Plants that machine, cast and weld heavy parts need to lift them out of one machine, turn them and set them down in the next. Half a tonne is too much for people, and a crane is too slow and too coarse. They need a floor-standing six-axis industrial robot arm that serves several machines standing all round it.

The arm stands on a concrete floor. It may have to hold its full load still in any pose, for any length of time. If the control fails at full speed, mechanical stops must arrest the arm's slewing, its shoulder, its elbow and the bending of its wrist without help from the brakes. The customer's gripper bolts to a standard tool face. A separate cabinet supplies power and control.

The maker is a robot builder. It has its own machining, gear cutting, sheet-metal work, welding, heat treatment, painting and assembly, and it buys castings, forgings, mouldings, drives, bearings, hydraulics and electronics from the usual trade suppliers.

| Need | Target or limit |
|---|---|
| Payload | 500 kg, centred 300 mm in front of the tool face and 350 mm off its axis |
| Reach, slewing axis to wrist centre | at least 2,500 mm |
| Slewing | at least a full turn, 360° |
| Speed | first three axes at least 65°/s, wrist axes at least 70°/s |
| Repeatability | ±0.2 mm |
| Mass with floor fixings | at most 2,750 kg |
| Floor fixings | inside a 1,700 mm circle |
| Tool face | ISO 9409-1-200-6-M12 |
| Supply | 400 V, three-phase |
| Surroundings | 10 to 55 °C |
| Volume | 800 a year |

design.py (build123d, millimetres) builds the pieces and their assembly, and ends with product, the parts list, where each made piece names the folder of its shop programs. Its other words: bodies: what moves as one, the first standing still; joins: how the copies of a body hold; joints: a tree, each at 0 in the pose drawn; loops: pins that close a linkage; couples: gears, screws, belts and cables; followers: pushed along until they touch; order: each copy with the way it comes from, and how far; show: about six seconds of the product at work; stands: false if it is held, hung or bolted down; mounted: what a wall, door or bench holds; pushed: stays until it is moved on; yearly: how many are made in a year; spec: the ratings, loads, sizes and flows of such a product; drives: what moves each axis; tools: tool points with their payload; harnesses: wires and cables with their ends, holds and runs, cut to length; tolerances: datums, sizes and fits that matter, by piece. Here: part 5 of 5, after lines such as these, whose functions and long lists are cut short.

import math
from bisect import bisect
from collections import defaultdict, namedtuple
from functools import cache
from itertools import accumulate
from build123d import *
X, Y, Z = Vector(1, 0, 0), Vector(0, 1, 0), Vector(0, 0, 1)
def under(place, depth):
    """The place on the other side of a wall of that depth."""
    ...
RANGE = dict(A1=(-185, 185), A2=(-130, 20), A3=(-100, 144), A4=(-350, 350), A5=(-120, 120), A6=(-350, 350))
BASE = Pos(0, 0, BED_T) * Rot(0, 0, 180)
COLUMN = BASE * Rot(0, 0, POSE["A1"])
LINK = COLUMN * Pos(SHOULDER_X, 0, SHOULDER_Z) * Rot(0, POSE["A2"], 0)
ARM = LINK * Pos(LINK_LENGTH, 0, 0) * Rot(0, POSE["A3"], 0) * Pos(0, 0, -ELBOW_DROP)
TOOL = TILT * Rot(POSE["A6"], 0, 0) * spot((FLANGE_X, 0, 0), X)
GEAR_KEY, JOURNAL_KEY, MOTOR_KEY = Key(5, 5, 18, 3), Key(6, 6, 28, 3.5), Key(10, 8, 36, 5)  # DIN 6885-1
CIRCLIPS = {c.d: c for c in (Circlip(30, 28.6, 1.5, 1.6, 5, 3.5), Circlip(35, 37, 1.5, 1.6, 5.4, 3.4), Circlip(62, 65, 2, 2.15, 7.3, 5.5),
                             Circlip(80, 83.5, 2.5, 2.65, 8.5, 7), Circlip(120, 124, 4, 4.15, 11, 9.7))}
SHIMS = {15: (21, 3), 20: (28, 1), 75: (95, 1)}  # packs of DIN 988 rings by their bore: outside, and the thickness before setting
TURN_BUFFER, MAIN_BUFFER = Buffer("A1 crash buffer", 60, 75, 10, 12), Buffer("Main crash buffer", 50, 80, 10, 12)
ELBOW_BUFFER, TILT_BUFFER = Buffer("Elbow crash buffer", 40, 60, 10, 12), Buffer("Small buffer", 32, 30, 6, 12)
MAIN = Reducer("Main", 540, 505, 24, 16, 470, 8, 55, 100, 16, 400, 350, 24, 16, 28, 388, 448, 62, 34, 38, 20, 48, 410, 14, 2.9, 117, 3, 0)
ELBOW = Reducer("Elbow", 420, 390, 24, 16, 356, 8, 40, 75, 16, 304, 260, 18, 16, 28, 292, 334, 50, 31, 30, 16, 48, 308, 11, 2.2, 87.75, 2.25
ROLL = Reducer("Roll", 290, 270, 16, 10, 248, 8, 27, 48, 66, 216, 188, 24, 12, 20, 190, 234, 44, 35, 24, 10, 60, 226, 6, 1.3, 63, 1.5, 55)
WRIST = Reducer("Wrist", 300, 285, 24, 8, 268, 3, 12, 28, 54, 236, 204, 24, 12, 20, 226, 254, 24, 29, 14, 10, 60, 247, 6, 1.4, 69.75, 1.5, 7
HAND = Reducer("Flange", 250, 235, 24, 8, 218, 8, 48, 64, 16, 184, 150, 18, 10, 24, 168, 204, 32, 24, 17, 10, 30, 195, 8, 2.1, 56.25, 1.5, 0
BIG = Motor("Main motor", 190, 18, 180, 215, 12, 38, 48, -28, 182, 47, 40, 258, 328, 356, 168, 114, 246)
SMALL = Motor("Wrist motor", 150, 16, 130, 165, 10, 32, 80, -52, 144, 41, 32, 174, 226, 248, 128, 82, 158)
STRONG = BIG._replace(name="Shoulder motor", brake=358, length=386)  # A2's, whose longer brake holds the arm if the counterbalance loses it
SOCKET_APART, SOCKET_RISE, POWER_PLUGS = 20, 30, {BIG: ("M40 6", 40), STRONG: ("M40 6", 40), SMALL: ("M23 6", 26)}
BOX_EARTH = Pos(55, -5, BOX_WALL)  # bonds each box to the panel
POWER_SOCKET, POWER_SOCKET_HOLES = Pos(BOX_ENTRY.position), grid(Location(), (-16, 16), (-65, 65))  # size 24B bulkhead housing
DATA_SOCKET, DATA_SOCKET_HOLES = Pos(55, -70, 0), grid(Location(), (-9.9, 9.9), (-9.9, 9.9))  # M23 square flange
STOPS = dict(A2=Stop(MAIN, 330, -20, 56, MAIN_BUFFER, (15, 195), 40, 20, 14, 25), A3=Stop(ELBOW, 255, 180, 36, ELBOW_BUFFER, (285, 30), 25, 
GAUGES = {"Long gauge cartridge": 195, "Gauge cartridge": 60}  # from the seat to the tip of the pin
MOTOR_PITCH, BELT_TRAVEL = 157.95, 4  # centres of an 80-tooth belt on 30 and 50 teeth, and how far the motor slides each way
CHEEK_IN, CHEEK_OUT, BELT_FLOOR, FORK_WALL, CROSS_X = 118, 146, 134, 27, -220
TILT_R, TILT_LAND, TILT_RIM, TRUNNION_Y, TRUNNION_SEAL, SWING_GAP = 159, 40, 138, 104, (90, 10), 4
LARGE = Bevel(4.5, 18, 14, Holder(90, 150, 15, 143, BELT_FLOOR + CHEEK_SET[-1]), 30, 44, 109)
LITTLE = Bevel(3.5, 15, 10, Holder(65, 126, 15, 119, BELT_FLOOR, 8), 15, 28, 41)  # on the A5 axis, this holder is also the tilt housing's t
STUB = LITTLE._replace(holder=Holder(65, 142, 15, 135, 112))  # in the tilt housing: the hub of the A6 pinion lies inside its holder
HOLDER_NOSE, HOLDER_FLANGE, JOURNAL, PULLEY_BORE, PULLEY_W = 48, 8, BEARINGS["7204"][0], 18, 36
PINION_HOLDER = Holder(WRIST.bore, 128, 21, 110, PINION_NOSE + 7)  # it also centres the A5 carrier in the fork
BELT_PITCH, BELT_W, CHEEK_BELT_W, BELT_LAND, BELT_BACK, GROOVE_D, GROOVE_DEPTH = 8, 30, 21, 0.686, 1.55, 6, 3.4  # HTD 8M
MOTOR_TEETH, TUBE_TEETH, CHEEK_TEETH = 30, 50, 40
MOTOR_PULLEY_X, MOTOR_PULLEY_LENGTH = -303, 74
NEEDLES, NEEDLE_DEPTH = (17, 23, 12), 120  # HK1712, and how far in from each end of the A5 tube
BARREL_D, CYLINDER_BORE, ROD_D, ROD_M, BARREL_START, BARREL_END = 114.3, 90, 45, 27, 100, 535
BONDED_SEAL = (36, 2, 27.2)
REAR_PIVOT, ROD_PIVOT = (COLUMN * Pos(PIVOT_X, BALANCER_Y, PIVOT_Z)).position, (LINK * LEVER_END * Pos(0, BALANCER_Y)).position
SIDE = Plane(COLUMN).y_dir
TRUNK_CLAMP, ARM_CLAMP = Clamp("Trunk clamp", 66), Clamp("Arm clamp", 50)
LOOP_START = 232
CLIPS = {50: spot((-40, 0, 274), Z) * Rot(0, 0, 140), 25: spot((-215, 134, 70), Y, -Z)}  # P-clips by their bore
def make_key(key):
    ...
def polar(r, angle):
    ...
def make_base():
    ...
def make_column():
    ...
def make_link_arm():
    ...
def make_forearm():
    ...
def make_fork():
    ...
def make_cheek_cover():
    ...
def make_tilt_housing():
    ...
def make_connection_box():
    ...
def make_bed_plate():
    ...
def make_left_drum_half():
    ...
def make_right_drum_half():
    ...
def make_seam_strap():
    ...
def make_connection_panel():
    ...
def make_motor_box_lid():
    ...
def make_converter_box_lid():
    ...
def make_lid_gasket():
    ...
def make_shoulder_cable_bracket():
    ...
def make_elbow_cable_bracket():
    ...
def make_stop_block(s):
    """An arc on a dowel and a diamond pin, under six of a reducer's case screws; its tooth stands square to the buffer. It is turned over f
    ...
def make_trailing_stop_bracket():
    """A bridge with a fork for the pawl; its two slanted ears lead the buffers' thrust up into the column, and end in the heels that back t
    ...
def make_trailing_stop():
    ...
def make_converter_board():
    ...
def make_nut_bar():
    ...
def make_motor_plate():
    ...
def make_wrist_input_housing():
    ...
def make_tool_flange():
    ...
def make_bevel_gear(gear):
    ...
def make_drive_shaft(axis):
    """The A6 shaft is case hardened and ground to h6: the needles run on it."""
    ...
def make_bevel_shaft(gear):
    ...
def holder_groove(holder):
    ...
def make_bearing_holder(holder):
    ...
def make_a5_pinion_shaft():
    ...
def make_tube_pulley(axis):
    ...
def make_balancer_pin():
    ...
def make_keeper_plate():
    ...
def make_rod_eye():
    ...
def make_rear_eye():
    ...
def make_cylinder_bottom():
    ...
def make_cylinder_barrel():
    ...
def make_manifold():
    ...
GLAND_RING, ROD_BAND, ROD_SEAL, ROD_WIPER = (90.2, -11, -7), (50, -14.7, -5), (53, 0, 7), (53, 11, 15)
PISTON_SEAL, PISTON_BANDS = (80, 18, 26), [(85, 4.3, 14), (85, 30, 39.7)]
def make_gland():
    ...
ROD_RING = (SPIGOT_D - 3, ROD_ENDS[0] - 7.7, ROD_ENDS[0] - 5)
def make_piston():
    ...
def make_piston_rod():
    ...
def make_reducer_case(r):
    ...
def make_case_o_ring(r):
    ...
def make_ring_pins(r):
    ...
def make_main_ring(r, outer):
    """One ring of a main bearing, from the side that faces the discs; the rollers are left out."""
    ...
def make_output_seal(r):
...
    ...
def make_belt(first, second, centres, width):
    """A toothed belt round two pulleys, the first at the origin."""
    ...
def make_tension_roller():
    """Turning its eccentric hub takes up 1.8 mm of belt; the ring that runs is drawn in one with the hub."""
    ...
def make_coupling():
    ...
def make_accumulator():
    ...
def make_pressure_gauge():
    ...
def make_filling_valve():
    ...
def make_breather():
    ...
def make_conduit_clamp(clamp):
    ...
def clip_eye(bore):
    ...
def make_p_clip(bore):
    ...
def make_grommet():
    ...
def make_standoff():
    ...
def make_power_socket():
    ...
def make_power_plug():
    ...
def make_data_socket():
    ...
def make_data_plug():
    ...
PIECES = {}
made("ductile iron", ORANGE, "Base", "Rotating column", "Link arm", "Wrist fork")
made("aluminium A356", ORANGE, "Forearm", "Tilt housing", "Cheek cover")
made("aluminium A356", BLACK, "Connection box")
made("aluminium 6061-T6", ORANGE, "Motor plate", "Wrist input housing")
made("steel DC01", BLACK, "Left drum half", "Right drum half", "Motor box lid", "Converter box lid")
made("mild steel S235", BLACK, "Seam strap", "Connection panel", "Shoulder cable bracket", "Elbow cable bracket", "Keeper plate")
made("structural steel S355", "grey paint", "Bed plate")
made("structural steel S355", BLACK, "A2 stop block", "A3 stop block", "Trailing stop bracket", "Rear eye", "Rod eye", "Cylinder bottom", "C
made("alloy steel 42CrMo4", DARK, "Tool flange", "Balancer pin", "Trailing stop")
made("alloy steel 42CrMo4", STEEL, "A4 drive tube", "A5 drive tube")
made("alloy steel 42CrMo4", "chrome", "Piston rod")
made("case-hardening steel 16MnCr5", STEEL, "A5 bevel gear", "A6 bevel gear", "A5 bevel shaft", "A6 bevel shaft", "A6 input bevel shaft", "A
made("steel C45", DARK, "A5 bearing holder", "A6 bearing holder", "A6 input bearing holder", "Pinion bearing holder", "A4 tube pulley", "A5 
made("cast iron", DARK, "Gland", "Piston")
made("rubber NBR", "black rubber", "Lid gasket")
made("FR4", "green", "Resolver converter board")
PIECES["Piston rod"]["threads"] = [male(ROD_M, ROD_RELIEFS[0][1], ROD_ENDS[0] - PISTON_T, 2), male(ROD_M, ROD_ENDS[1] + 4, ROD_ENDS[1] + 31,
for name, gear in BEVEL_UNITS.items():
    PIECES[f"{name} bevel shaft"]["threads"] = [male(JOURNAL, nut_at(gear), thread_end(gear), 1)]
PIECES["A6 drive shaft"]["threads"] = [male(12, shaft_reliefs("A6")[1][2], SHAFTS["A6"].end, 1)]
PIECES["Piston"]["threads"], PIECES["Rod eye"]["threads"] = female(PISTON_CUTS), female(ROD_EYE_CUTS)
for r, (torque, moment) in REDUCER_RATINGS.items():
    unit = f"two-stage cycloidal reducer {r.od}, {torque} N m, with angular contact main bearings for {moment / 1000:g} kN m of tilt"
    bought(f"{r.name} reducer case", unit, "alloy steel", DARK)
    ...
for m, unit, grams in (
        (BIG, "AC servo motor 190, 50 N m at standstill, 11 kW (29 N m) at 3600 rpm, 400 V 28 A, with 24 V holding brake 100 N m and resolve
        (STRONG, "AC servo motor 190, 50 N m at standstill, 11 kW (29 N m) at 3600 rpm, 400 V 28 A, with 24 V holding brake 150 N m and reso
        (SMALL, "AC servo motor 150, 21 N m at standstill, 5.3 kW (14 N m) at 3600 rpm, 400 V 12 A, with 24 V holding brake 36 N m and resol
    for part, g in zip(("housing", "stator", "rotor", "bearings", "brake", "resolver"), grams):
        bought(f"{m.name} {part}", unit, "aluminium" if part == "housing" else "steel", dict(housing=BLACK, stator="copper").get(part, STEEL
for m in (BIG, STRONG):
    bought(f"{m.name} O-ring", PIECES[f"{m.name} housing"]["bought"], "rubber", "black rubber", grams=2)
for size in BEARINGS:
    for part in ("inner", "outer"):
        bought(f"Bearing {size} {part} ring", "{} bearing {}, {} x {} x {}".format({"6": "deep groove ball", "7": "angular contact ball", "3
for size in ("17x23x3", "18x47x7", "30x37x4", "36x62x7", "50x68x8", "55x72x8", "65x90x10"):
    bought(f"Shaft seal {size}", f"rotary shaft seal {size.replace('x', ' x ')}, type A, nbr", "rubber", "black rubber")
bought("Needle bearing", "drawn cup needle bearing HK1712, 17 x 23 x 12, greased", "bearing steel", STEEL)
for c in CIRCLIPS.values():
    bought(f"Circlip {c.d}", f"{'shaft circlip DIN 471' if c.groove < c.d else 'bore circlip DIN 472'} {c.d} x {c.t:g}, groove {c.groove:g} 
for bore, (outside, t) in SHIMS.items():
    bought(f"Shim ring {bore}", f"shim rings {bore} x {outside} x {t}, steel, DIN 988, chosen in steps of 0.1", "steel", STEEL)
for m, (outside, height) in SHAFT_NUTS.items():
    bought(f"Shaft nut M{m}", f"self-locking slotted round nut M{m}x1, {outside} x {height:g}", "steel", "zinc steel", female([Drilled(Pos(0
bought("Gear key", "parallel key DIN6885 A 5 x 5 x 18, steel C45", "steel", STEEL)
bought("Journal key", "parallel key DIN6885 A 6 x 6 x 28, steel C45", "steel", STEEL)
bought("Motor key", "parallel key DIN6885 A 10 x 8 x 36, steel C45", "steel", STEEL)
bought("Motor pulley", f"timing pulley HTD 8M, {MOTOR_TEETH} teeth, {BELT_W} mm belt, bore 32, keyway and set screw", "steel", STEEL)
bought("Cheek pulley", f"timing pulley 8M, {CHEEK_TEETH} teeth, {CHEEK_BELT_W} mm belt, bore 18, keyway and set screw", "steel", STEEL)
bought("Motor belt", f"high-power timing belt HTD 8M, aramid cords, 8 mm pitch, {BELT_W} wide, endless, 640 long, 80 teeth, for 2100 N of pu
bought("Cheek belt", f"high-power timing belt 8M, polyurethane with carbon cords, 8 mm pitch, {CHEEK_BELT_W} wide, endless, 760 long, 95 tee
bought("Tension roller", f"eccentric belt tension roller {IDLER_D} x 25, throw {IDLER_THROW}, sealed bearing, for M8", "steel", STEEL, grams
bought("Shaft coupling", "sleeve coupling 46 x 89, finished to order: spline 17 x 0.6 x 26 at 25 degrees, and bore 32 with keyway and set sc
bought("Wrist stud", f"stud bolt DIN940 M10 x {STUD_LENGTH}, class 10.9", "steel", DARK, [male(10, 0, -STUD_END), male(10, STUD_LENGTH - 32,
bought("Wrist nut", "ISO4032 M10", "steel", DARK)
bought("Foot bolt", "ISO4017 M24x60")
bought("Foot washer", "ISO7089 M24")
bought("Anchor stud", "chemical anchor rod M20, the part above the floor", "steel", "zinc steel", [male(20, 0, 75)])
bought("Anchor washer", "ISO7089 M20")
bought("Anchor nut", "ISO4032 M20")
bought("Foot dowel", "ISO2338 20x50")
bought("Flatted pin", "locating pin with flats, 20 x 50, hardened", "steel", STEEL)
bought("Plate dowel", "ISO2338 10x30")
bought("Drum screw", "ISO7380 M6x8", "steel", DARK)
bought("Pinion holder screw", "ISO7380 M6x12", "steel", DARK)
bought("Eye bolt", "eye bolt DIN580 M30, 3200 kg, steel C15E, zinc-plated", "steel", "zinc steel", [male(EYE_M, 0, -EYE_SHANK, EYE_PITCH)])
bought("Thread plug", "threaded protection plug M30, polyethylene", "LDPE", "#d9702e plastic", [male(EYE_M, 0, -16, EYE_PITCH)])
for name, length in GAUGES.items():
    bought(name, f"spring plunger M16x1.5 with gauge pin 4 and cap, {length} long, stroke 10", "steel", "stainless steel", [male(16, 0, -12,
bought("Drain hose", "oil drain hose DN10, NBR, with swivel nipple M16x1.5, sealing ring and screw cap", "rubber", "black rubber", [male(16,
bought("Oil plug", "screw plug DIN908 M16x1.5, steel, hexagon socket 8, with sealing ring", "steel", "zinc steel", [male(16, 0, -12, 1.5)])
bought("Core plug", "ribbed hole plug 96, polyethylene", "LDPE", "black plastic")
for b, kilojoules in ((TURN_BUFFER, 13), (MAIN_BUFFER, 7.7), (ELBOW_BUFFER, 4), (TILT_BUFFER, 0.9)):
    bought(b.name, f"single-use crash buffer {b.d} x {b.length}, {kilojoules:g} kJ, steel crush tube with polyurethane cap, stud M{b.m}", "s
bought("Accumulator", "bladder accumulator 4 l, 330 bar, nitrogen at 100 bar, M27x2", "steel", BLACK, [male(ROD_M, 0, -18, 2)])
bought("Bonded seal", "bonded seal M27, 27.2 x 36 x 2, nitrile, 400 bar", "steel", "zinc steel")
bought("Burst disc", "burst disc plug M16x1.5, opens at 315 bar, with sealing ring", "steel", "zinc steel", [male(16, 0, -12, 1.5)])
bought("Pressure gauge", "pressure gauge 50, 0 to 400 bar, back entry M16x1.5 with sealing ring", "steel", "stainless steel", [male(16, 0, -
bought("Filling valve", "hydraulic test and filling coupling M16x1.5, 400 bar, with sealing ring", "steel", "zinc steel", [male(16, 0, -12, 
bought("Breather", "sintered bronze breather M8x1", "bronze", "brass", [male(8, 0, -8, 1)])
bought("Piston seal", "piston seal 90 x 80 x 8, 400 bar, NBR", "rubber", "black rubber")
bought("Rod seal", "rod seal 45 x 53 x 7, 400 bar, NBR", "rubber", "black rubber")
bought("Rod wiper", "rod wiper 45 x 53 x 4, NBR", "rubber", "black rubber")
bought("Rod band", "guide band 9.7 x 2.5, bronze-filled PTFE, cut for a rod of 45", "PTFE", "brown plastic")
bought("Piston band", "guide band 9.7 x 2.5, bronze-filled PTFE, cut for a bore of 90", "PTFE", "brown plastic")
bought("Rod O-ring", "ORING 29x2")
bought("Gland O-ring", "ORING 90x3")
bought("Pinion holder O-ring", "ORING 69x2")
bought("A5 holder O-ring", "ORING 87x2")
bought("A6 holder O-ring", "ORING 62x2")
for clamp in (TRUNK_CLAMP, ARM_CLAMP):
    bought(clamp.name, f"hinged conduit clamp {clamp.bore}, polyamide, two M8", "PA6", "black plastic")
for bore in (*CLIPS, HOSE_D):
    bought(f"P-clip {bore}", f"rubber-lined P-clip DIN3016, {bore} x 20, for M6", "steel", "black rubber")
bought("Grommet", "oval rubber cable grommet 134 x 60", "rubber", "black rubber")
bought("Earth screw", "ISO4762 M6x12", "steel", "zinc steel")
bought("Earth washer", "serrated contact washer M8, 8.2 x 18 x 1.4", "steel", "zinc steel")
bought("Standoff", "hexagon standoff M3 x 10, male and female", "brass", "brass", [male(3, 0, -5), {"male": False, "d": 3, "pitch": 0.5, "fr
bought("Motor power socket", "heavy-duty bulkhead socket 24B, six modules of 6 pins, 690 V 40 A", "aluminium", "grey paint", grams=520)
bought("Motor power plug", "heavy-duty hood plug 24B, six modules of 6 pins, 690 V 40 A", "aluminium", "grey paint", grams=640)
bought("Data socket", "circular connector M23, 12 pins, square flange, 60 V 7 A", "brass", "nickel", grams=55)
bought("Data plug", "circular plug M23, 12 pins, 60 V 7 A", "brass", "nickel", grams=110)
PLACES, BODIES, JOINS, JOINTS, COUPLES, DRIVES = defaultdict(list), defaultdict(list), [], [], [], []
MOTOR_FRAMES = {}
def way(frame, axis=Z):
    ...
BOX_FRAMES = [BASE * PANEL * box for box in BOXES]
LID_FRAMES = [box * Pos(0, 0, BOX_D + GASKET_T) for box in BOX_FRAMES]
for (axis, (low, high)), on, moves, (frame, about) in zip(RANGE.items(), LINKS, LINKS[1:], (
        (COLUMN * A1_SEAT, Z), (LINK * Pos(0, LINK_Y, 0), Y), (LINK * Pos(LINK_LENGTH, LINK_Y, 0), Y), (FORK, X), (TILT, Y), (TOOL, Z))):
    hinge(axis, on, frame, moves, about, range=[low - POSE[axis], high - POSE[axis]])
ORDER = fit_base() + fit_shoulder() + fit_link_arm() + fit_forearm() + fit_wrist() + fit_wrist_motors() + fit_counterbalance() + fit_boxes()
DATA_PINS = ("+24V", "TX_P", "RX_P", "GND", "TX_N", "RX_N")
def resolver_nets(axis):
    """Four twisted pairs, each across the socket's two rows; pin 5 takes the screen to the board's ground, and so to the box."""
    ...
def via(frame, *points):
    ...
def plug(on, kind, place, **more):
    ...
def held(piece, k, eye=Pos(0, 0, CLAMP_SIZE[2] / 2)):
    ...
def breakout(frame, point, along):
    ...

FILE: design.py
def arm_harness():
    holds = {**{name: held("Trunk clamp", k) for k, name in enumerate(("deck", "plate", "trough"), 1)},
             **{name: held("Arm clamp", k) for k, name in enumerate(("shoulder", "link", "upper link", "elbow"), 1)},
             **{name: held(f"P-clip {bore}", 1, clip_eye(bore)) for name, bore in zip(("top", "side"), CLIPS)},
             "power": breakout(BASE, (-425, -15, 215), (0, -1, -0.1)), "signal": breakout(BASE, (-490, -104, 215), (1, -0.3, -0.1)), "boxes": breakout(BASE, (-372, -205, 188), (0.48, -0.87, -0.05)),
             "y1": breakout(COLUMN, (-110, 116, 727), (1, 0.45, 0.05)), "y2": breakout(COLUMN, (20, 150, 722), X),
             "y3": breakout(ARM, (-115, 45, 298), (-0.45, 1, -0.1)), "y4": breakout(ARM, (-170, 150, 200), (-0.2, 0.3, -1))}
    runs = [{"via": path, "cover": cover} for cover, paths in {
        "ties": [["power", 210, "boxes"], ["signal", 170, "boxes"], ["y1", 136, "y2"], ["y3", 172, "y4", 155, "side"]],
        "conduit 50": [["boxes", 172, "deck", 2600, *via(BASE, *((*polar(r, math.radians(LOOP_START + a)), z) for r, a, z in LOOP)), "plate"],
                       ["plate", 695, *via(COLUMN, (-350, -190, 556), (-392, -50, 590), (-370, 45, 670), (-290, 88, 714)), "trough", 95, "y1"]],
        "conduit 38": [["y2", 870, *via(COLUMN, (120, 110, 725), (165, 0, 735), (168, -133, 735), (160, -280, 680), (160, -400, 660), (205, -462, 695)), "shoulder"],
                       ["shoulder", 830, *via(COLUMN, (430, -500, 1000)), "link", 524, "upper link", 1020, *via(LINK, (1190, -490, -10)), *via(ARM, (370, -370, 200)), "elbow"],
                       ["elbow", 490, *via(ARM, (213, -60, 258), (60, -70, 295)), "top", 90, "y3"]]}.items() for path in paths]
    # Each motor's breakout, the lengths of its two cables, and their way
    drops = dict(A1=("y1", (195, 195), via(COLUMN, (-25, 130, 750))), A2=("y2", (560, 590), via(COLUMN, (150, 150, 800), (230, 110, 960), (310, 105, 1030))),
                 A3=("y3", (350, 395), via(ARM, (-110, 170, 255), (-30, 280, 190))), A4=("y4", (315, 310), via(ARM, (-240, 165, 135), (-330, 138, 150))),
                 A5=("side", (425, 425), via(ARM, (-205, 152, -80), (-320, 138, -157))), A6=("side", (245, 310), via(ARM, (-225, 152, -15), (-330, 135, -10))))
    ends, cables = {}, []
    for k, (axis, tail_length) in enumerate(zip(RANGE, (135, 115, 110, 110, 115, 125))):
        (housing, m, frame), (fork, lengths, path) = MOTOR_FRAMES[axis], drops[axis]
        ends[f"X{axis}"] = plug("Motor power socket-1", "Mega-Fit 2x3", under(LID_FRAMES[0] * POWER_SOCKET * Pos(0, 18 * k - 45), 8), keyed="coding pins and axis labels", mm2=10, amps=40)
        ends[f"J{axis}"] = {"board": "Resolver converter board-1", "ref": f"J{k + 1}", "keyed": "axis labels"}
        runs += [[f"X{axis}", 225 if m is SMALL else 215, "power"], [f"J{axis}", tail_length, "signal"]]
        for name, kind, mouth, length in zip("MR", (POWER_PLUGS[m][0], "M23 12"), socket_mouths(m), lengths):
            ends[name + axis] = plug(housing, kind, frame * mouth, keyed="length and axis labels")
            runs.append([fork, length, *path, name + axis])
        (size, amps, across), hold = (2.5, 12, 10) if m is SMALL else (10, 28, 15), 2 if m is STRONG else 1.3
        cores = ((f"{axis}_U", "black", amps), (f"{axis}_V", "brown", amps), ("PE", "green-yellow", 0), (f"{axis}_BRAKE+", "white 1.5 mm2", hold), (f"{axis}_BRAKE-", "blue 1.5 mm2", hold), (f"{axis}_W", "grey", amps))
        cables.append({"kind": f"6x{size} screened PTFE robot cable 600 V", "d": across, "from": f"X{axis}", "to": f"M{axis}", "cores": [[net, str(pin), str(pin), *rest] for pin, (net, *rest) in enumerate(cores, 1)]})
        # The black core is the screen's drain wire, in a sleeve
        colours = zip(resolver_nets(axis), ("white", "green", "grey", "blue", "black", "brown", "yellow", "pink", "red"))
        cables.append({"kind": "9x0.25 screened twisted robot cable", "d": 6.8, "from": f"J{axis}", "to": f"R{axis}", "cores": [[net, str(pin), str(pin), colour, 0.02] for pin, (net, colour) in enumerate(colours, 1)]})
    return {"name": "Arm", "after": "@connection panel", "ends": ends, "holds": holds, "runs": runs, "cables": cables}


def data_harness():
    ends = {"board": {"board": "Resolver converter board-1", "ref": "J7"}, "socket": plug("Data socket-1", "solder", under(LID_FRAMES[1] * DATA_SOCKET, 6), pitch=2.6)}
    wires = [[net, f"board.{pin}", f"socket.{pin}", f"AWG24 {colour}", 0.3 if pin in (1, 4) else 0.03] for pin, (net, colour) in enumerate(zip(DATA_PINS, ("red", "white", "green", "black", "brown", "yellow")), 1)]
    return {"name": "Data", "after": "@connection panel", "ends": ends, "runs": [{"via": ["board", 215, "socket"], "cover": "twisted"}], "wires": wires}


def earth_harness():
    floor = BOX_FRAMES[0] * BOX_EARTH
    ends = {"socket": plug("Motor power socket-1", "ferrule", under(LID_FRAMES[0] * POWER_SOCKET * Pos(14, 52), 8)),
            "box": {"on": "Earth screw-1", "by": "ring M6", "at": floor.position, "out": way(floor, Y), "row": way(floor)}}
    return {"name": "Earth", "after": "@connection panel", "ends": ends, "runs": [["socket", 170, "box"]], "wires": [["PE", "socket.1", "box.1", "4 mm2 green-yellow"]]}


# The A1 loop as (radius, angle from its clamps, z): out along the deck, up, and back under the column
LOOP = [(430, 30, 172), (435, 60, 170), (440, 90, 170), (440, 120, 180), (440, 140, 250), (440, 147, 365), (440, 140, 480), (435, 120, 545), (430, 90, 555), (425, 60, 555), (415, 30, 555)]
HARNESSES = [arm_harness(), data_harness(), earth_harness()]


def copies(name, shape):
    return [place * shape for place in PLACES[name]]


if __name__ == "__main__":
    assembly = Compound(children=[
        *copies("Bed plate", make_bed_plate()),  # Bed plate
        *copies("Foot dowel", make_round(20, 50)),  # Foot dowel
        *copies("Flatted pin", make_flatted_pin(20, 50, 24)),  # Flatted pin
        *copies("Base", make_base()),  # Base
        *copies("Trunk clamp", make_conduit_clamp(TRUNK_CLAMP)),  # Trunk clamp
        *copies("Screw M8x90", make_cap_screw(8, 90)),  # Screw M8x90
        *copies("Rotating column", make_column()),  # Rotating column
        *copies("Trailing stop bracket", make_trailing_stop_bracket()),  # Trailing stop bracket
        *copies("Trailing stop", make_trailing_stop()),  # Trailing stop
        *copies("Dowel 20x60", make_round(20, 60)),  # Dowel 20x60
        *copies("Dowel 20x40", make_round(20, 40)),  # Dowel 20x40
        *copies("Screw M12x40", make_cap_screw(12, 40)),  # Screw M12x40
        *copies("A1 crash buffer", make_buffer(TURN_BUFFER)),  # A1 crash buffer
        *copies("Main crash buffer", make_buffer(MAIN_BUFFER)),  # Main crash buffer
        *copies("Long gauge cartridge", make_gauge_cartridge(GAUGES["Long gauge cartridge"])),  # Long gauge cartridge
        *copies("Balancer pin", make_balancer_pin()),  # Balancer pin
        *copies("Core plug", make_core_plug()),  # Core plug
        *copies("Eye bolt", make_eye_bolt()),  # Eye bolt
        *copies("Thread plug", make_thread_plug()),  # Thread plug
        *copies("Oil plug", make_oil_plug()),  # Oil plug
        *copies("Main reducer case", make_reducer_case(MAIN)),  # Main reducer case
        *copies("Main reducer ring pins", make_ring_pins(MAIN)),  # Main reducer ring pins
        *copies("Main reducer seal", make_output_seal(MAIN)),  # Main reducer seal
        *copies("Main reducer bearing outer ring", make_main_ring(MAIN, outer=True)),  # Main reducer bearing outer ring
        *copies("Main reducer O-ring", make_case_o_ring(MAIN)),  # Main reducer O-ring
        *copies("Main reducer carrier", make_carrier(MAIN)),  # Main reducer carrier
        *copies("Main reducer hold flange", make_hold_flange(MAIN)),  # Main reducer hold flange
        *copies("Main reducer crank bearings", make_crank_bearings(MAIN)),  # Main reducer crank bearings
        *copies("Main reducer bearing inner ring", make_main_ring(MAIN, outer=False)),  # Main reducer bearing inner ring
        *copies("A1 reducer crankshaft", make_crankshaft("A1")),  # A1 reducer crankshaft
        *copies("Main reducer cycloid disc", make_cycloid_disc(MAIN)),  # Main reducer cycloid disc
        *copies("Main reducer needle cages", make_needle_cages(MAIN)),  # Main reducer needle cages
        *copies("A1 input pinion", make_input_pinion("A1")),  # A1 input pinion
        *copies("Screw M16x70", make_cap_screw(16, 70)),  # Screw M16x70
        *copies("Screw M16x60", make_cap_screw(16, 60)),  # Screw M16x60
        *copies("Drain hose", make_drain_hose()),  # Drain hose
        *copies("P-clip 16", make_p_clip(16)),  # P-clip 16
        *copies("Screw M6x12", make_cap_screw(6, 12)),  # Screw M6x12
        *copies("Foot washer", make_round(44, 4, 25)),  # Foot washer
        *copies("Foot bolt", make_foot_bolt()),  # Foot bolt
        *copies("Anchor stud", make_round(20, 75)),  # Anchor stud
        *copies("Anchor washer", make_round(37, 3, 21)),  # Anchor washer
        *copies("Anchor nut", make_nut(20, 30, 18)),  # Anchor nut
        *copies("Main motor housing", make_motor_housing(BIG)),  # Main motor housing
        *copies("Main motor stator", make_motor_stator(BIG)),  # Main motor stator
        *copies("Main motor bearings", make_motor_bearings(BIG)),  # Main motor bearings
        *copies("Main motor brake", make_motor_brake(BIG)),  # Main motor brake
        *copies("Main motor resolver", make_motor_resolver(BIG)),  # Main motor resolver
        *copies("Main motor O-ring", make_motor_o_ring(BIG)),  # Main motor O-ring
        *copies("Main motor rotor", make_motor_rotor(BIG)),  # Main motor rotor
        *copies("Motor key", make_key(MOTOR_KEY)),  # Motor key
        *copies("Screw M12x35", make_cap_screw(12, 35)),  # Screw M12x35
        *copies("A2 reducer crankshaft", make_crankshaft("A2")),  # A2 reducer crankshaft
        *copies("A2 input pinion", make_input_pinion("A2")),  # A2 input pinion
        *copies("A2 stop block", make_stop_block(STOPS["A2"])),  # A2 stop block
        *copies("Dowel 20x80", make_round(20, 80)),  # Dowel 20x80
        *copies("A2 diamond pin", make_flatted_pin(20, 80, 40)),  # A2 diamond pin
        *copies("Screw M16x110", make_cap_screw(16, 110)),  # Screw M16x110
        *copies("Shoulder motor housing", make_motor_housing(STRONG)),  # Shoulder motor housing
        *copies("Shoulder motor stator", make_motor_stator(STRONG)),  # Shoulder motor stator
        *copies("Shoulder motor bearings", make_motor_bearings(STRONG)),  # Shoulder motor bearings
        *copies("Shoulder motor brake", make_motor_brake(STRONG)),  # Shoulder motor brake
        *copies("Shoulder motor resolver", make_motor_resolver(STRONG)),  # Shoulder motor resolver
        *copies("Shoulder motor O-ring", make_motor_o_ring(STRONG)),  # Shoulder motor O-ring
        *copies("Shoulder motor rotor", make_motor_rotor(STRONG)),  # Shoulder motor rotor
        *copies("Shoulder cable bracket", make_shoulder_cable_bracket()),  # Shoulder cable bracket
        *copies("Screw M10x25", make_cap_screw(10, 25)),  # Screw M10x25
        *copies("Arm clamp", make_conduit_clamp(ARM_CLAMP)),  # Arm clamp
        *copies("Link arm", make_link_arm()),  # Link arm
        *copies("Elbow crash buffer", make_buffer(ELBOW_BUFFER)),  # Elbow crash buffer
        *copies("Gauge cartridge", make_gauge_cartridge(GAUGES["Gauge cartridge"])),  # Gauge cartridge
        *copies("Forearm", make_forearm()),  # Forearm
        *copies("Shaft seal 55x72x8", make_shaft_seal(55, 72, 8)),  # Shaft seal 55x72x8
        *copies("Plate dowel", make_round(10, 30)),  # Plate dowel
        *copies("Elbow reducer case", make_reducer_case(ELBOW)),  # Elbow reducer case
        *copies("Elbow reducer ring pins", make_ring_pins(ELBOW)),  # Elbow reducer ring pins
        *copies("Elbow reducer seal", make_output_seal(ELBOW)),  # Elbow reducer seal
        *copies("Elbow reducer bearing outer ring", make_main_ring(ELBOW, outer=True)),  # Elbow reducer bearing outer ring
        *copies("Elbow reducer O-ring", make_case_o_ring(ELBOW)),  # Elbow reducer O-ring
        *copies("Elbow reducer carrier", make_carrier(ELBOW)),  # Elbow reducer carrier
        *copies("Elbow reducer hold flange", make_hold_flange(ELBOW)),  # Elbow reducer hold flange
        *copies("Elbow reducer crank bearings", make_crank_bearings(ELBOW)),  # Elbow reducer crank bearings
        *copies("Elbow reducer bearing inner ring", make_main_ring(ELBOW, outer=False)),  # Elbow reducer bearing inner ring
        *copies("A3 reducer crankshaft", make_crankshaft("A3")),  # A3 reducer crankshaft
        *copies("Elbow reducer cycloid disc", make_cycloid_disc(ELBOW)),  # Elbow reducer cycloid disc
        *copies("Elbow reducer needle cages", make_needle_cages(ELBOW)),  # Elbow reducer needle cages
        *copies("A3 input pinion", make_input_pinion("A3")),  # A3 input pinion
        *copies("A3 stop block", make_stop_block(STOPS["A3"])),  # A3 stop block
        *copies("Dowel 16x50", make_round(16, 50)),  # Dowel 16x50
        *copies("A3 diamond pin", make_flatted_pin(16, 50, 25)),  # A3 diamond pin
        *copies("Screw M16x100", make_cap_screw(16, 100)),  # Screw M16x100
        *copies("Elbow cable bracket", make_elbow_cable_bracket()),  # Elbow cable bracket
        *copies("Screw M10x35", make_cap_screw(10, 35)),  # Screw M10x35
        *copies("P-clip 50", make_p_clip(50)),  # P-clip 50
        *copies("P-clip 25", make_p_clip(25)),  # P-clip 25
        *copies("Wrist stud", make_stud()),  # Wrist stud
        *copies("Wrist fork", make_fork()),  # Wrist fork
        *copies("Wrist input housing", make_wrist_input_housing()),  # Wrist input housing
        *copies("Roll reducer case", make_reducer_case(ROLL)),  # Roll reducer case
        *copies("Roll reducer ring pins", make_ring_pins(ROLL)),  # Roll reducer ring pins
        *copies("Roll reducer seal", make_output_seal(ROLL)),  # Roll reducer seal
        *copies("Roll reducer bearing outer ring", make_main_ring(ROLL, outer=True)),  # Roll reducer bearing outer ring
        *copies("Roll reducer O-ring", make_case_o_ring(ROLL)),  # Roll reducer O-ring
        *copies("Roll reducer carrier", make_carrier(ROLL)),  # Roll reducer carrier
        *copies("Roll reducer hold flange", make_hold_flange(ROLL)),  # Roll reducer hold flange
        *copies("Roll reducer crank bearings", make_crank_bearings(ROLL)),  # Roll reducer crank bearings
        *copies("Roll reducer bearing inner ring", make_main_ring(ROLL, outer=False)),  # Roll reducer bearing inner ring
        *copies("A4 reducer crankshaft", make_crankshaft("A4")),  # A4 reducer crankshaft
        *copies("Roll reducer cycloid disc", make_cycloid_disc(ROLL)),  # Roll reducer cycloid disc
        *copies("Roll reducer needle cages", make_needle_cages(ROLL)),  # Roll reducer needle cages
        *copies("A4 input pinion", make_hollow_pinion()),  # A4 input pinion
        *copies("Bearing 6010 outer ring", make_bearing_ring("6010", outer=True)),  # Bearing 6010 outer ring
        *copies("Bearing 6010 inner ring", make_bearing_ring("6010", outer=False)),  # Bearing 6010 inner ring
        *copies("Shaft seal 30x37x4", make_shaft_seal(30, 37.1, 4)),  # Shaft seal 30x37x4
        *copies("A4 drive tube", make_drive_shaft("A4")),  # A4 drive tube
        *copies("Shaft seal 50x68x8", make_shaft_seal(50, 68, 8)),  # Shaft seal 50x68x8
        *copies("Circlip 80", make_bore_circlip(CIRCLIPS[80])),  # Circlip 80
        *copies("Screw M6x35", make_cap_screw(6, 35)),  # Screw M6x35
        *copies("A5 bevel gear", make_bevel_gear(LARGE)),  # A5 bevel gear
        *copies("A5 drive tube", make_drive_shaft("A5")),  # A5 drive tube
        *copies("A6 drive shaft", make_drive_shaft("A6")),  # A6 drive shaft
        *copies("Needle bearing", make_round(NEEDLES[1], NEEDLES[2], NEEDLES[0] + 0.04)),  # Needle bearing
        *copies("Shaft seal 17x23x3", make_shaft_seal(17, 23, 3)),  # Shaft seal 17x23x3
        *copies("Shim ring 75", make_round(*SHIMS[75], 75.1)),  # Shim ring 75
        *copies("Bearing 3012 outer ring", make_bearing_ring("3012", outer=True)),  # Bearing 3012 outer ring
        *copies("Bearing 3012 inner ring", make_bearing_ring("3012", outer=False)),  # Bearing 3012 inner ring
        *copies("Bearing 3202 outer ring", make_bearing_ring("3202", outer=True)),  # Bearing 3202 outer ring
        *copies("Bearing 3202 inner ring", make_bearing_ring("3202", outer=False)),  # Bearing 3202 inner ring
        *copies("Circlip 35", make_bore_circlip(CIRCLIPS[35])),  # Circlip 35
        *copies("Shim ring 15", make_round(*SHIMS[15], 15.1)),  # Shim ring 15
        *copies("Gear key", make_key(GEAR_KEY)),  # Gear key
        *copies("A6 bevel gear", make_bevel_gear(LITTLE)),  # A6 bevel gear
        *copies("Shaft nut M12", make_shaft_nut(12)),  # Shaft nut M12
        *copies("Screw M12x45", make_cap_screw(12, 45)),  # Screw M12x45
        *copies("Tilt housing", make_tilt_housing()),  # Tilt housing
        *copies("A6 input bearing holder", make_bearing_holder(STUB.holder)),  # A6 input bearing holder
        *copies("A6 input bevel shaft", make_bevel_shaft(STUB)),  # A6 input bevel shaft
        *copies("Screw M8x35", make_cap_screw(8, 35)),  # Screw M8x35
        *copies("A6 bearing holder", make_bearing_holder(LITTLE.holder)),  # A6 bearing holder
        *copies("A6 bevel shaft", make_bevel_shaft(LITTLE)),  # A6 bevel shaft
        *copies("Bearing 7204 outer ring", make_bearing_ring("7204", outer=True)),  # Bearing 7204 outer ring
        *copies("Bearing 7204 inner ring", make_bearing_ring("7204", outer=False)),  # Bearing 7204 inner ring
        *copies("Shim ring 20", make_round(*SHIMS[20], 20.1)),  # Shim ring 20
        *copies("A6 holder O-ring", make_o_ring(holder_groove(LITTLE.holder)[0], 2)),  # A6 holder O-ring
        *copies("Shaft nut M20", make_shaft_nut(20)),  # Shaft nut M20
        *copies("Shaft seal 18x47x7", make_shaft_seal(18, 47, 7)),  # Shaft seal 18x47x7
        *copies("Journal key", make_key(JOURNAL_KEY)),  # Journal key
        *copies("Screw M6x16", make_cap_screw(6, 16)),  # Screw M6x16
        *copies("Wrist reducer case", make_reducer_case(WRIST)),  # Wrist reducer case
        *copies("Wrist reducer ring pins", make_ring_pins(WRIST)),  # Wrist reducer ring pins
        *copies("Wrist reducer seal", make_output_seal(WRIST)),  # Wrist reducer seal
        *copies("Wrist reducer bearing outer ring", make_main_ring(WRIST, outer=True)),  # Wrist reducer bearing outer ring
        *copies("Wrist reducer O-ring", make_case_o_ring(WRIST)),  # Wrist reducer O-ring
        *copies("Wrist reducer carrier", make_carrier(WRIST)),  # Wrist reducer carrier
        *copies("Wrist reducer hold flange", make_hold_flange(WRIST)),  # Wrist reducer hold flange
        *copies("Wrist reducer crank bearings", make_crank_bearings(WRIST)),  # Wrist reducer crank bearings
        *copies("Wrist reducer bearing inner ring", make_main_ring(WRIST, outer=False)),  # Wrist reducer bearing inner ring
        *copies("A5 reducer crankshaft", make_crankshaft("A5")),  # A5 reducer crankshaft
        *copies("Wrist reducer cycloid disc", make_cycloid_disc(WRIST)),  # Wrist reducer cycloid disc
        *copies("Wrist reducer needle cages", make_needle_cages(WRIST)),  # Wrist reducer needle cages
        *copies("Flange reducer case", make_reducer_case(HAND)),  # Flange reducer case
        *copies("Flange reducer ring pins", make_ring_pins(HAND)),  # Flange reducer ring pins
        *copies("Flange reducer seal", make_output_seal(HAND)),  # Flange reducer seal
        *copies("Flange reducer bearing outer ring", make_main_ring(HAND, outer=True)),  # Flange reducer bearing outer ring
        *copies("Flange reducer O-ring", make_case_o_ring(HAND)),  # Flange reducer O-ring
        *copies("Flange reducer carrier", make_carrier(HAND)),  # Flange reducer carrier
        *copies("Flange reducer hold flange", make_hold_flange(HAND)),  # Flange reducer hold flange
        *copies("Flange reducer crank bearings", make_crank_bearings(HAND)),  # Flange reducer crank bearings
        *copies("Flange reducer bearing inner ring", make_main_ring(HAND, outer=False)),  # Flange reducer bearing inner ring
        *copies("A6 reducer crankshaft", make_crankshaft("A6")),  # A6 reducer crankshaft
        *copies("Flange reducer cycloid disc", make_cycloid_disc(HAND)),  # Flange reducer cycloid disc
        *copies("Flange reducer needle cages", make_needle_cages(HAND)),  # Flange reducer needle cages
        *copies("A6 input pinion", make_input_pinion("A6")),  # A6 input pinion
        *copies("Tool flange", make_tool_flange()),  # Tool flange
        *copies("Bearing 6213 outer ring", make_bearing_ring("6213", outer=True)),  # Bearing 6213 outer ring
        *copies("Bearing 6213 inner ring", make_bearing_ring("6213", outer=False)),  # Bearing 6213 inner ring
        *copies("Circlip 120", make_bore_circlip(CIRCLIPS[120])),  # Circlip 120
        *copies("Shaft seal 65x90x10", make_shaft_seal(65, *TRUNNION_SEAL)),  # Shaft seal 65x90x10
        *copies("Small buffer", make_buffer(TILT_BUFFER)),  # Small buffer
        *copies("A5 bearing holder", make_bearing_holder(LARGE.holder)),  # A5 bearing holder
        *copies("A5 bevel shaft", make_bevel_shaft(LARGE)),  # A5 bevel shaft
        *copies("A5 holder O-ring", make_o_ring(holder_groove(LARGE.holder)[0], 2)),  # A5 holder O-ring
        *copies("Pinion bearing holder", make_bearing_holder(PINION_HOLDER)),  # Pinion bearing holder
        *copies("A5 pinion shaft", make_a5_pinion_shaft()),  # A5 pinion shaft
        *copies("Pinion holder O-ring", make_o_ring(holder_groove(PINION_HOLDER)[0], 2)),  # Pinion holder O-ring
        *copies("Bearing 3206 outer ring", make_bearing_ring("3206", outer=True)),  # Bearing 3206 outer ring
        *copies("Bearing 3206 inner ring", make_bearing_ring("3206", outer=False)),  # Bearing 3206 inner ring
        *copies("Circlip 62", make_bore_circlip(CIRCLIPS[62])),  # Circlip 62
        *copies("Shaft seal 36x62x7", make_shaft_seal(36, 62, 7)),  # Shaft seal 36x62x7
        *copies("Circlip 30", make_shaft_circlip(CIRCLIPS[30])),  # Circlip 30
        *copies("Cheek pulley", make_pulley(CHEEK_TEETH, CHEEK_BELT_W, PULLEY_BORE, JOURNAL_KEY, PULLEY_W)),  # Cheek pulley
        *copies("Cheek belt", make_belt(CHEEK_TEETH, CHEEK_TEETH, -CROSS_X, CHEEK_BELT_W)),  # Cheek belt
        *copies("Tension roller", make_tension_roller()),  # Tension roller
        *copies("Pinion holder screw", make_button_screw(12)),  # Pinion holder screw
        *copies("Screw M8x40", make_cap_screw(8, 40)),  # Screw M8x40
        *copies("Cheek cover", make_cheek_cover()),  # Cheek cover
        *copies("Screw M6x25", make_cap_screw(6, 25)),  # Screw M6x25
        *copies("Wrist nut", make_nut(10, 16, 8.4)),  # Wrist nut
        *copies("Motor plate", make_motor_plate()),  # Motor plate
        *copies("Nut bar", make_nut_bar()),  # Nut bar
        *copies("Motor pulley", make_pulley(MOTOR_TEETH, BELT_W, SMALL.shaft, MOTOR_KEY, MOTOR_PULLEY_LENGTH)),  # Motor pulley
        *copies("Motor belt", make_belt(MOTOR_TEETH, TUBE_TEETH, MOTOR_PITCH, BELT_W)),  # Motor belt
        *copies("A5 tube pulley", make_tube_pulley("A5")),  # A5 tube pulley
        *copies("Bearing 61912 outer ring", make_bearing_ring("61912", outer=True)),  # Bearing 61912 outer ring
        *copies("Bearing 61912 inner ring", make_bearing_ring("61912", outer=False)),  # Bearing 61912 inner ring
        *copies("Bearing 6008 outer ring", make_bearing_ring("6008", outer=True)),  # Bearing 6008 outer ring
        *copies("Bearing 6008 inner ring", make_bearing_ring("6008", outer=False)),  # Bearing 6008 inner ring
        *copies("Wrist motor housing", make_motor_housing(SMALL)),  # Wrist motor housing
        *copies("Wrist motor stator", make_motor_stator(SMALL)),  # Wrist motor stator
        *copies("Wrist motor bearings", make_motor_bearings(SMALL)),  # Wrist motor bearings
        *copies("Wrist motor brake", make_motor_brake(SMALL)),  # Wrist motor brake
        *copies("Wrist motor resolver", make_motor_resolver(SMALL)),  # Wrist motor resolver
        *copies("Wrist motor rotor", make_motor_rotor(SMALL)),  # Wrist motor rotor
        *copies("A4 tube pulley", make_tube_pulley("A4")),  # A4 tube pulley

        *copies("Shaft coupling", make_coupling()),  # Shaft coupling
        *copies("Screw M10x40", make_cap_screw(10, 40)),  # Screw M10x40
        *copies("Screw M5x40", make_cap_screw(5, 40)),  # Screw M5x40
        *copies("Cylinder barrel", make_cylinder_barrel()),  # Cylinder barrel
        *copies("Cylinder bottom", make_cylinder_bottom()),  # Cylinder bottom
        *copies("Rear eye", make_rear_eye()),  # Rear eye
        *copies("Manifold", make_manifold()),  # Manifold
        *copies("Piston rod", make_piston_rod()),  # Piston rod
        *copies("Rod O-ring", make_o_ring(ROD_RING[0], 2)),  # Rod O-ring
        *copies("Piston", make_piston()),  # Piston
        *copies("Piston seal", make_piston_seal()),  # Piston seal
        *copies("Piston band", make_guide_band(CYLINDER_BORE - 0.06, PISTON_BANDS[0][0])),  # Piston band
        *copies("Gland", make_gland()),  # Gland
        *copies("Rod seal", make_rod_seal(*ROD_SEAL)),  # Rod seal
        *copies("Rod wiper", make_rod_seal(*ROD_WIPER)),  # Rod wiper
        *copies("Rod band", make_guide_band(ROD_BAND[0], ROD_D)),  # Rod band
        *copies("Gland O-ring", make_o_ring(GLAND_RING[0], 3)),  # Gland O-ring
        *copies("Rod eye", make_rod_eye()),  # Rod eye
        *copies("Breather", make_breather()),  # Breather
        *copies("Bonded seal", make_round(*BONDED_SEAL)),  # Bonded seal
        *copies("Accumulator", make_accumulator()),  # Accumulator
        *copies("Pressure gauge", make_pressure_gauge()),  # Pressure gauge
        *copies("Filling valve", make_filling_valve()),  # Filling valve
        *copies("Burst disc", make_burst_disc()),  # Burst disc
        *copies("Bearing SL045012 outer ring", make_bearing_ring("SL045012", outer=True)),  # Bearing SL045012 outer ring
        *copies("Bearing SL045012 inner ring", make_bearing_ring("SL045012", outer=False)),  # Bearing SL045012 inner ring
        *copies("Keeper plate", make_keeper_plate()),  # Keeper plate
        *copies("Screw M12x160", make_cap_screw(12, 160)),  # Screw M12x160
        *copies("Connection panel", make_connection_panel()),  # Connection panel
        *copies("Connection box", make_connection_box()),  # Connection box
        *copies("Earth screw", make_cap_screw(6, 12)),  # Earth screw
        *copies("Grommet", make_grommet()),  # Grommet
        *copies("Standoff", make_standoff()),  # Standoff
        *copies("Resolver converter board", make_converter_board()),  # Resolver converter board
        *copies("Screw M3x8", make_cap_screw(3, 8)),  # Screw M3x8
        *copies("Screw M10x20", make_cap_screw(10, 20)),  # Screw M10x20
        *copies("Earth washer", make_round(18, 1.4, 8.2)),  # Earth washer
        *copies("Screw M8x20", make_cap_screw(8, 20)),  # Screw M8x20
        *copies("Lid gasket", make_lid_gasket()),  # Lid gasket
        *copies("Motor box lid", make_motor_box_lid()),  # Motor box lid
        *copies("Motor power socket", make_power_socket()),  # Motor power socket
        *copies("Screw M4x8", make_cap_screw(4, 8)),  # Screw M4x8
        *copies("Motor power plug", make_power_plug()),  # Motor power plug
        *copies("Converter box lid", make_converter_box_lid()),  # Converter box lid
        *copies("Data socket", make_data_socket()),  # Data socket
        *copies("Data plug", make_data_plug()),  # Data plug
        *copies("Right drum half", make_right_drum_half()),  # Right drum half
        *copies("Seam strap", make_seam_strap()),  # Seam strap
        *copies("Drum screw", make_button_screw(8)),  # Drum screw
        *copies("Left drum half", make_left_drum_half()),  # Left drum half
    ])

product = {
    "name": "Six-axis industrial robot arm, 500 kg payload",
    "yearly": 800,
    "pieces": PIECES,
    "bodies": dict(BODIES),
    "joins": JOINS,
    "joints": JOINTS,
    "couples": COUPLES,
    "loops": [{"between": ["piston rod", "link arm"], "at": ROD_PIVOT, "axis": SIDE}],
    "followers": [{"joint": "trailing stop", "between": ["Trailing stop-1", "Base-1"], "pushed": True}],
    # Rated is what a drive holds without end; at full speed its motor gives three fifths of that without end, and its peak for a move
    "drives": DRIVES,
    # The load's rated centre lies 300 out from the flange and 350 aside; it asks 10.4 kN m of A3, 3.4 of A4 and of A5, and 1.7 of A6
    "tools": [{"on": "Tool flange-1", "at": (TOOL * Pos(0, -350, 300)).position, "payload_kg": 500}],
    "harnesses": HARNESSES,
    "order": ORDER,
    "show": [{"move": {"A1": -25, "A2": 16, "A3": -30, "A4": 12, "A5": 20}, "seconds": 1.2},
             {"move": {"A1": 15, "A2": -28, "A3": -20, "A4": -20, "A5": 60, "A6": 60}, "seconds": 1.3},
             {"move": {"A1": 90, "A2": 10, "A3": -35, "A4": -63, "A5": 138, "A6": 180}, "seconds": 1.7},
             {"move": {"A2": 24, "A3": -32, "A5": 121}, "seconds": 0.8},
             {"move": {"A1": 0, "A2": 0, "A3": 0, "A4": 0, "A5": 0, "A6": 0}, "seconds": 2.4}],
    # Each pair of dowel holes gets its last reaming through both pieces, with their screws tight
    "tolerances": {"together": [["Forearm", "Motor plate"], ["Rotating column", "Trailing stop bracket"]]},
    "stands": False,
    "mounted": [name for name in BODIES["base"] if name.startswith(("Bed plate", "Anchor stud"))],
    "spec": {"grams": 2468000, "volts": 400, "ambient": 55, "celsius": [10, 55], "mates": [["Tool flange-1", "PCD 200"]], "loads": [{"in": "Cylinder barrel-1", "bar": 315}]},
}
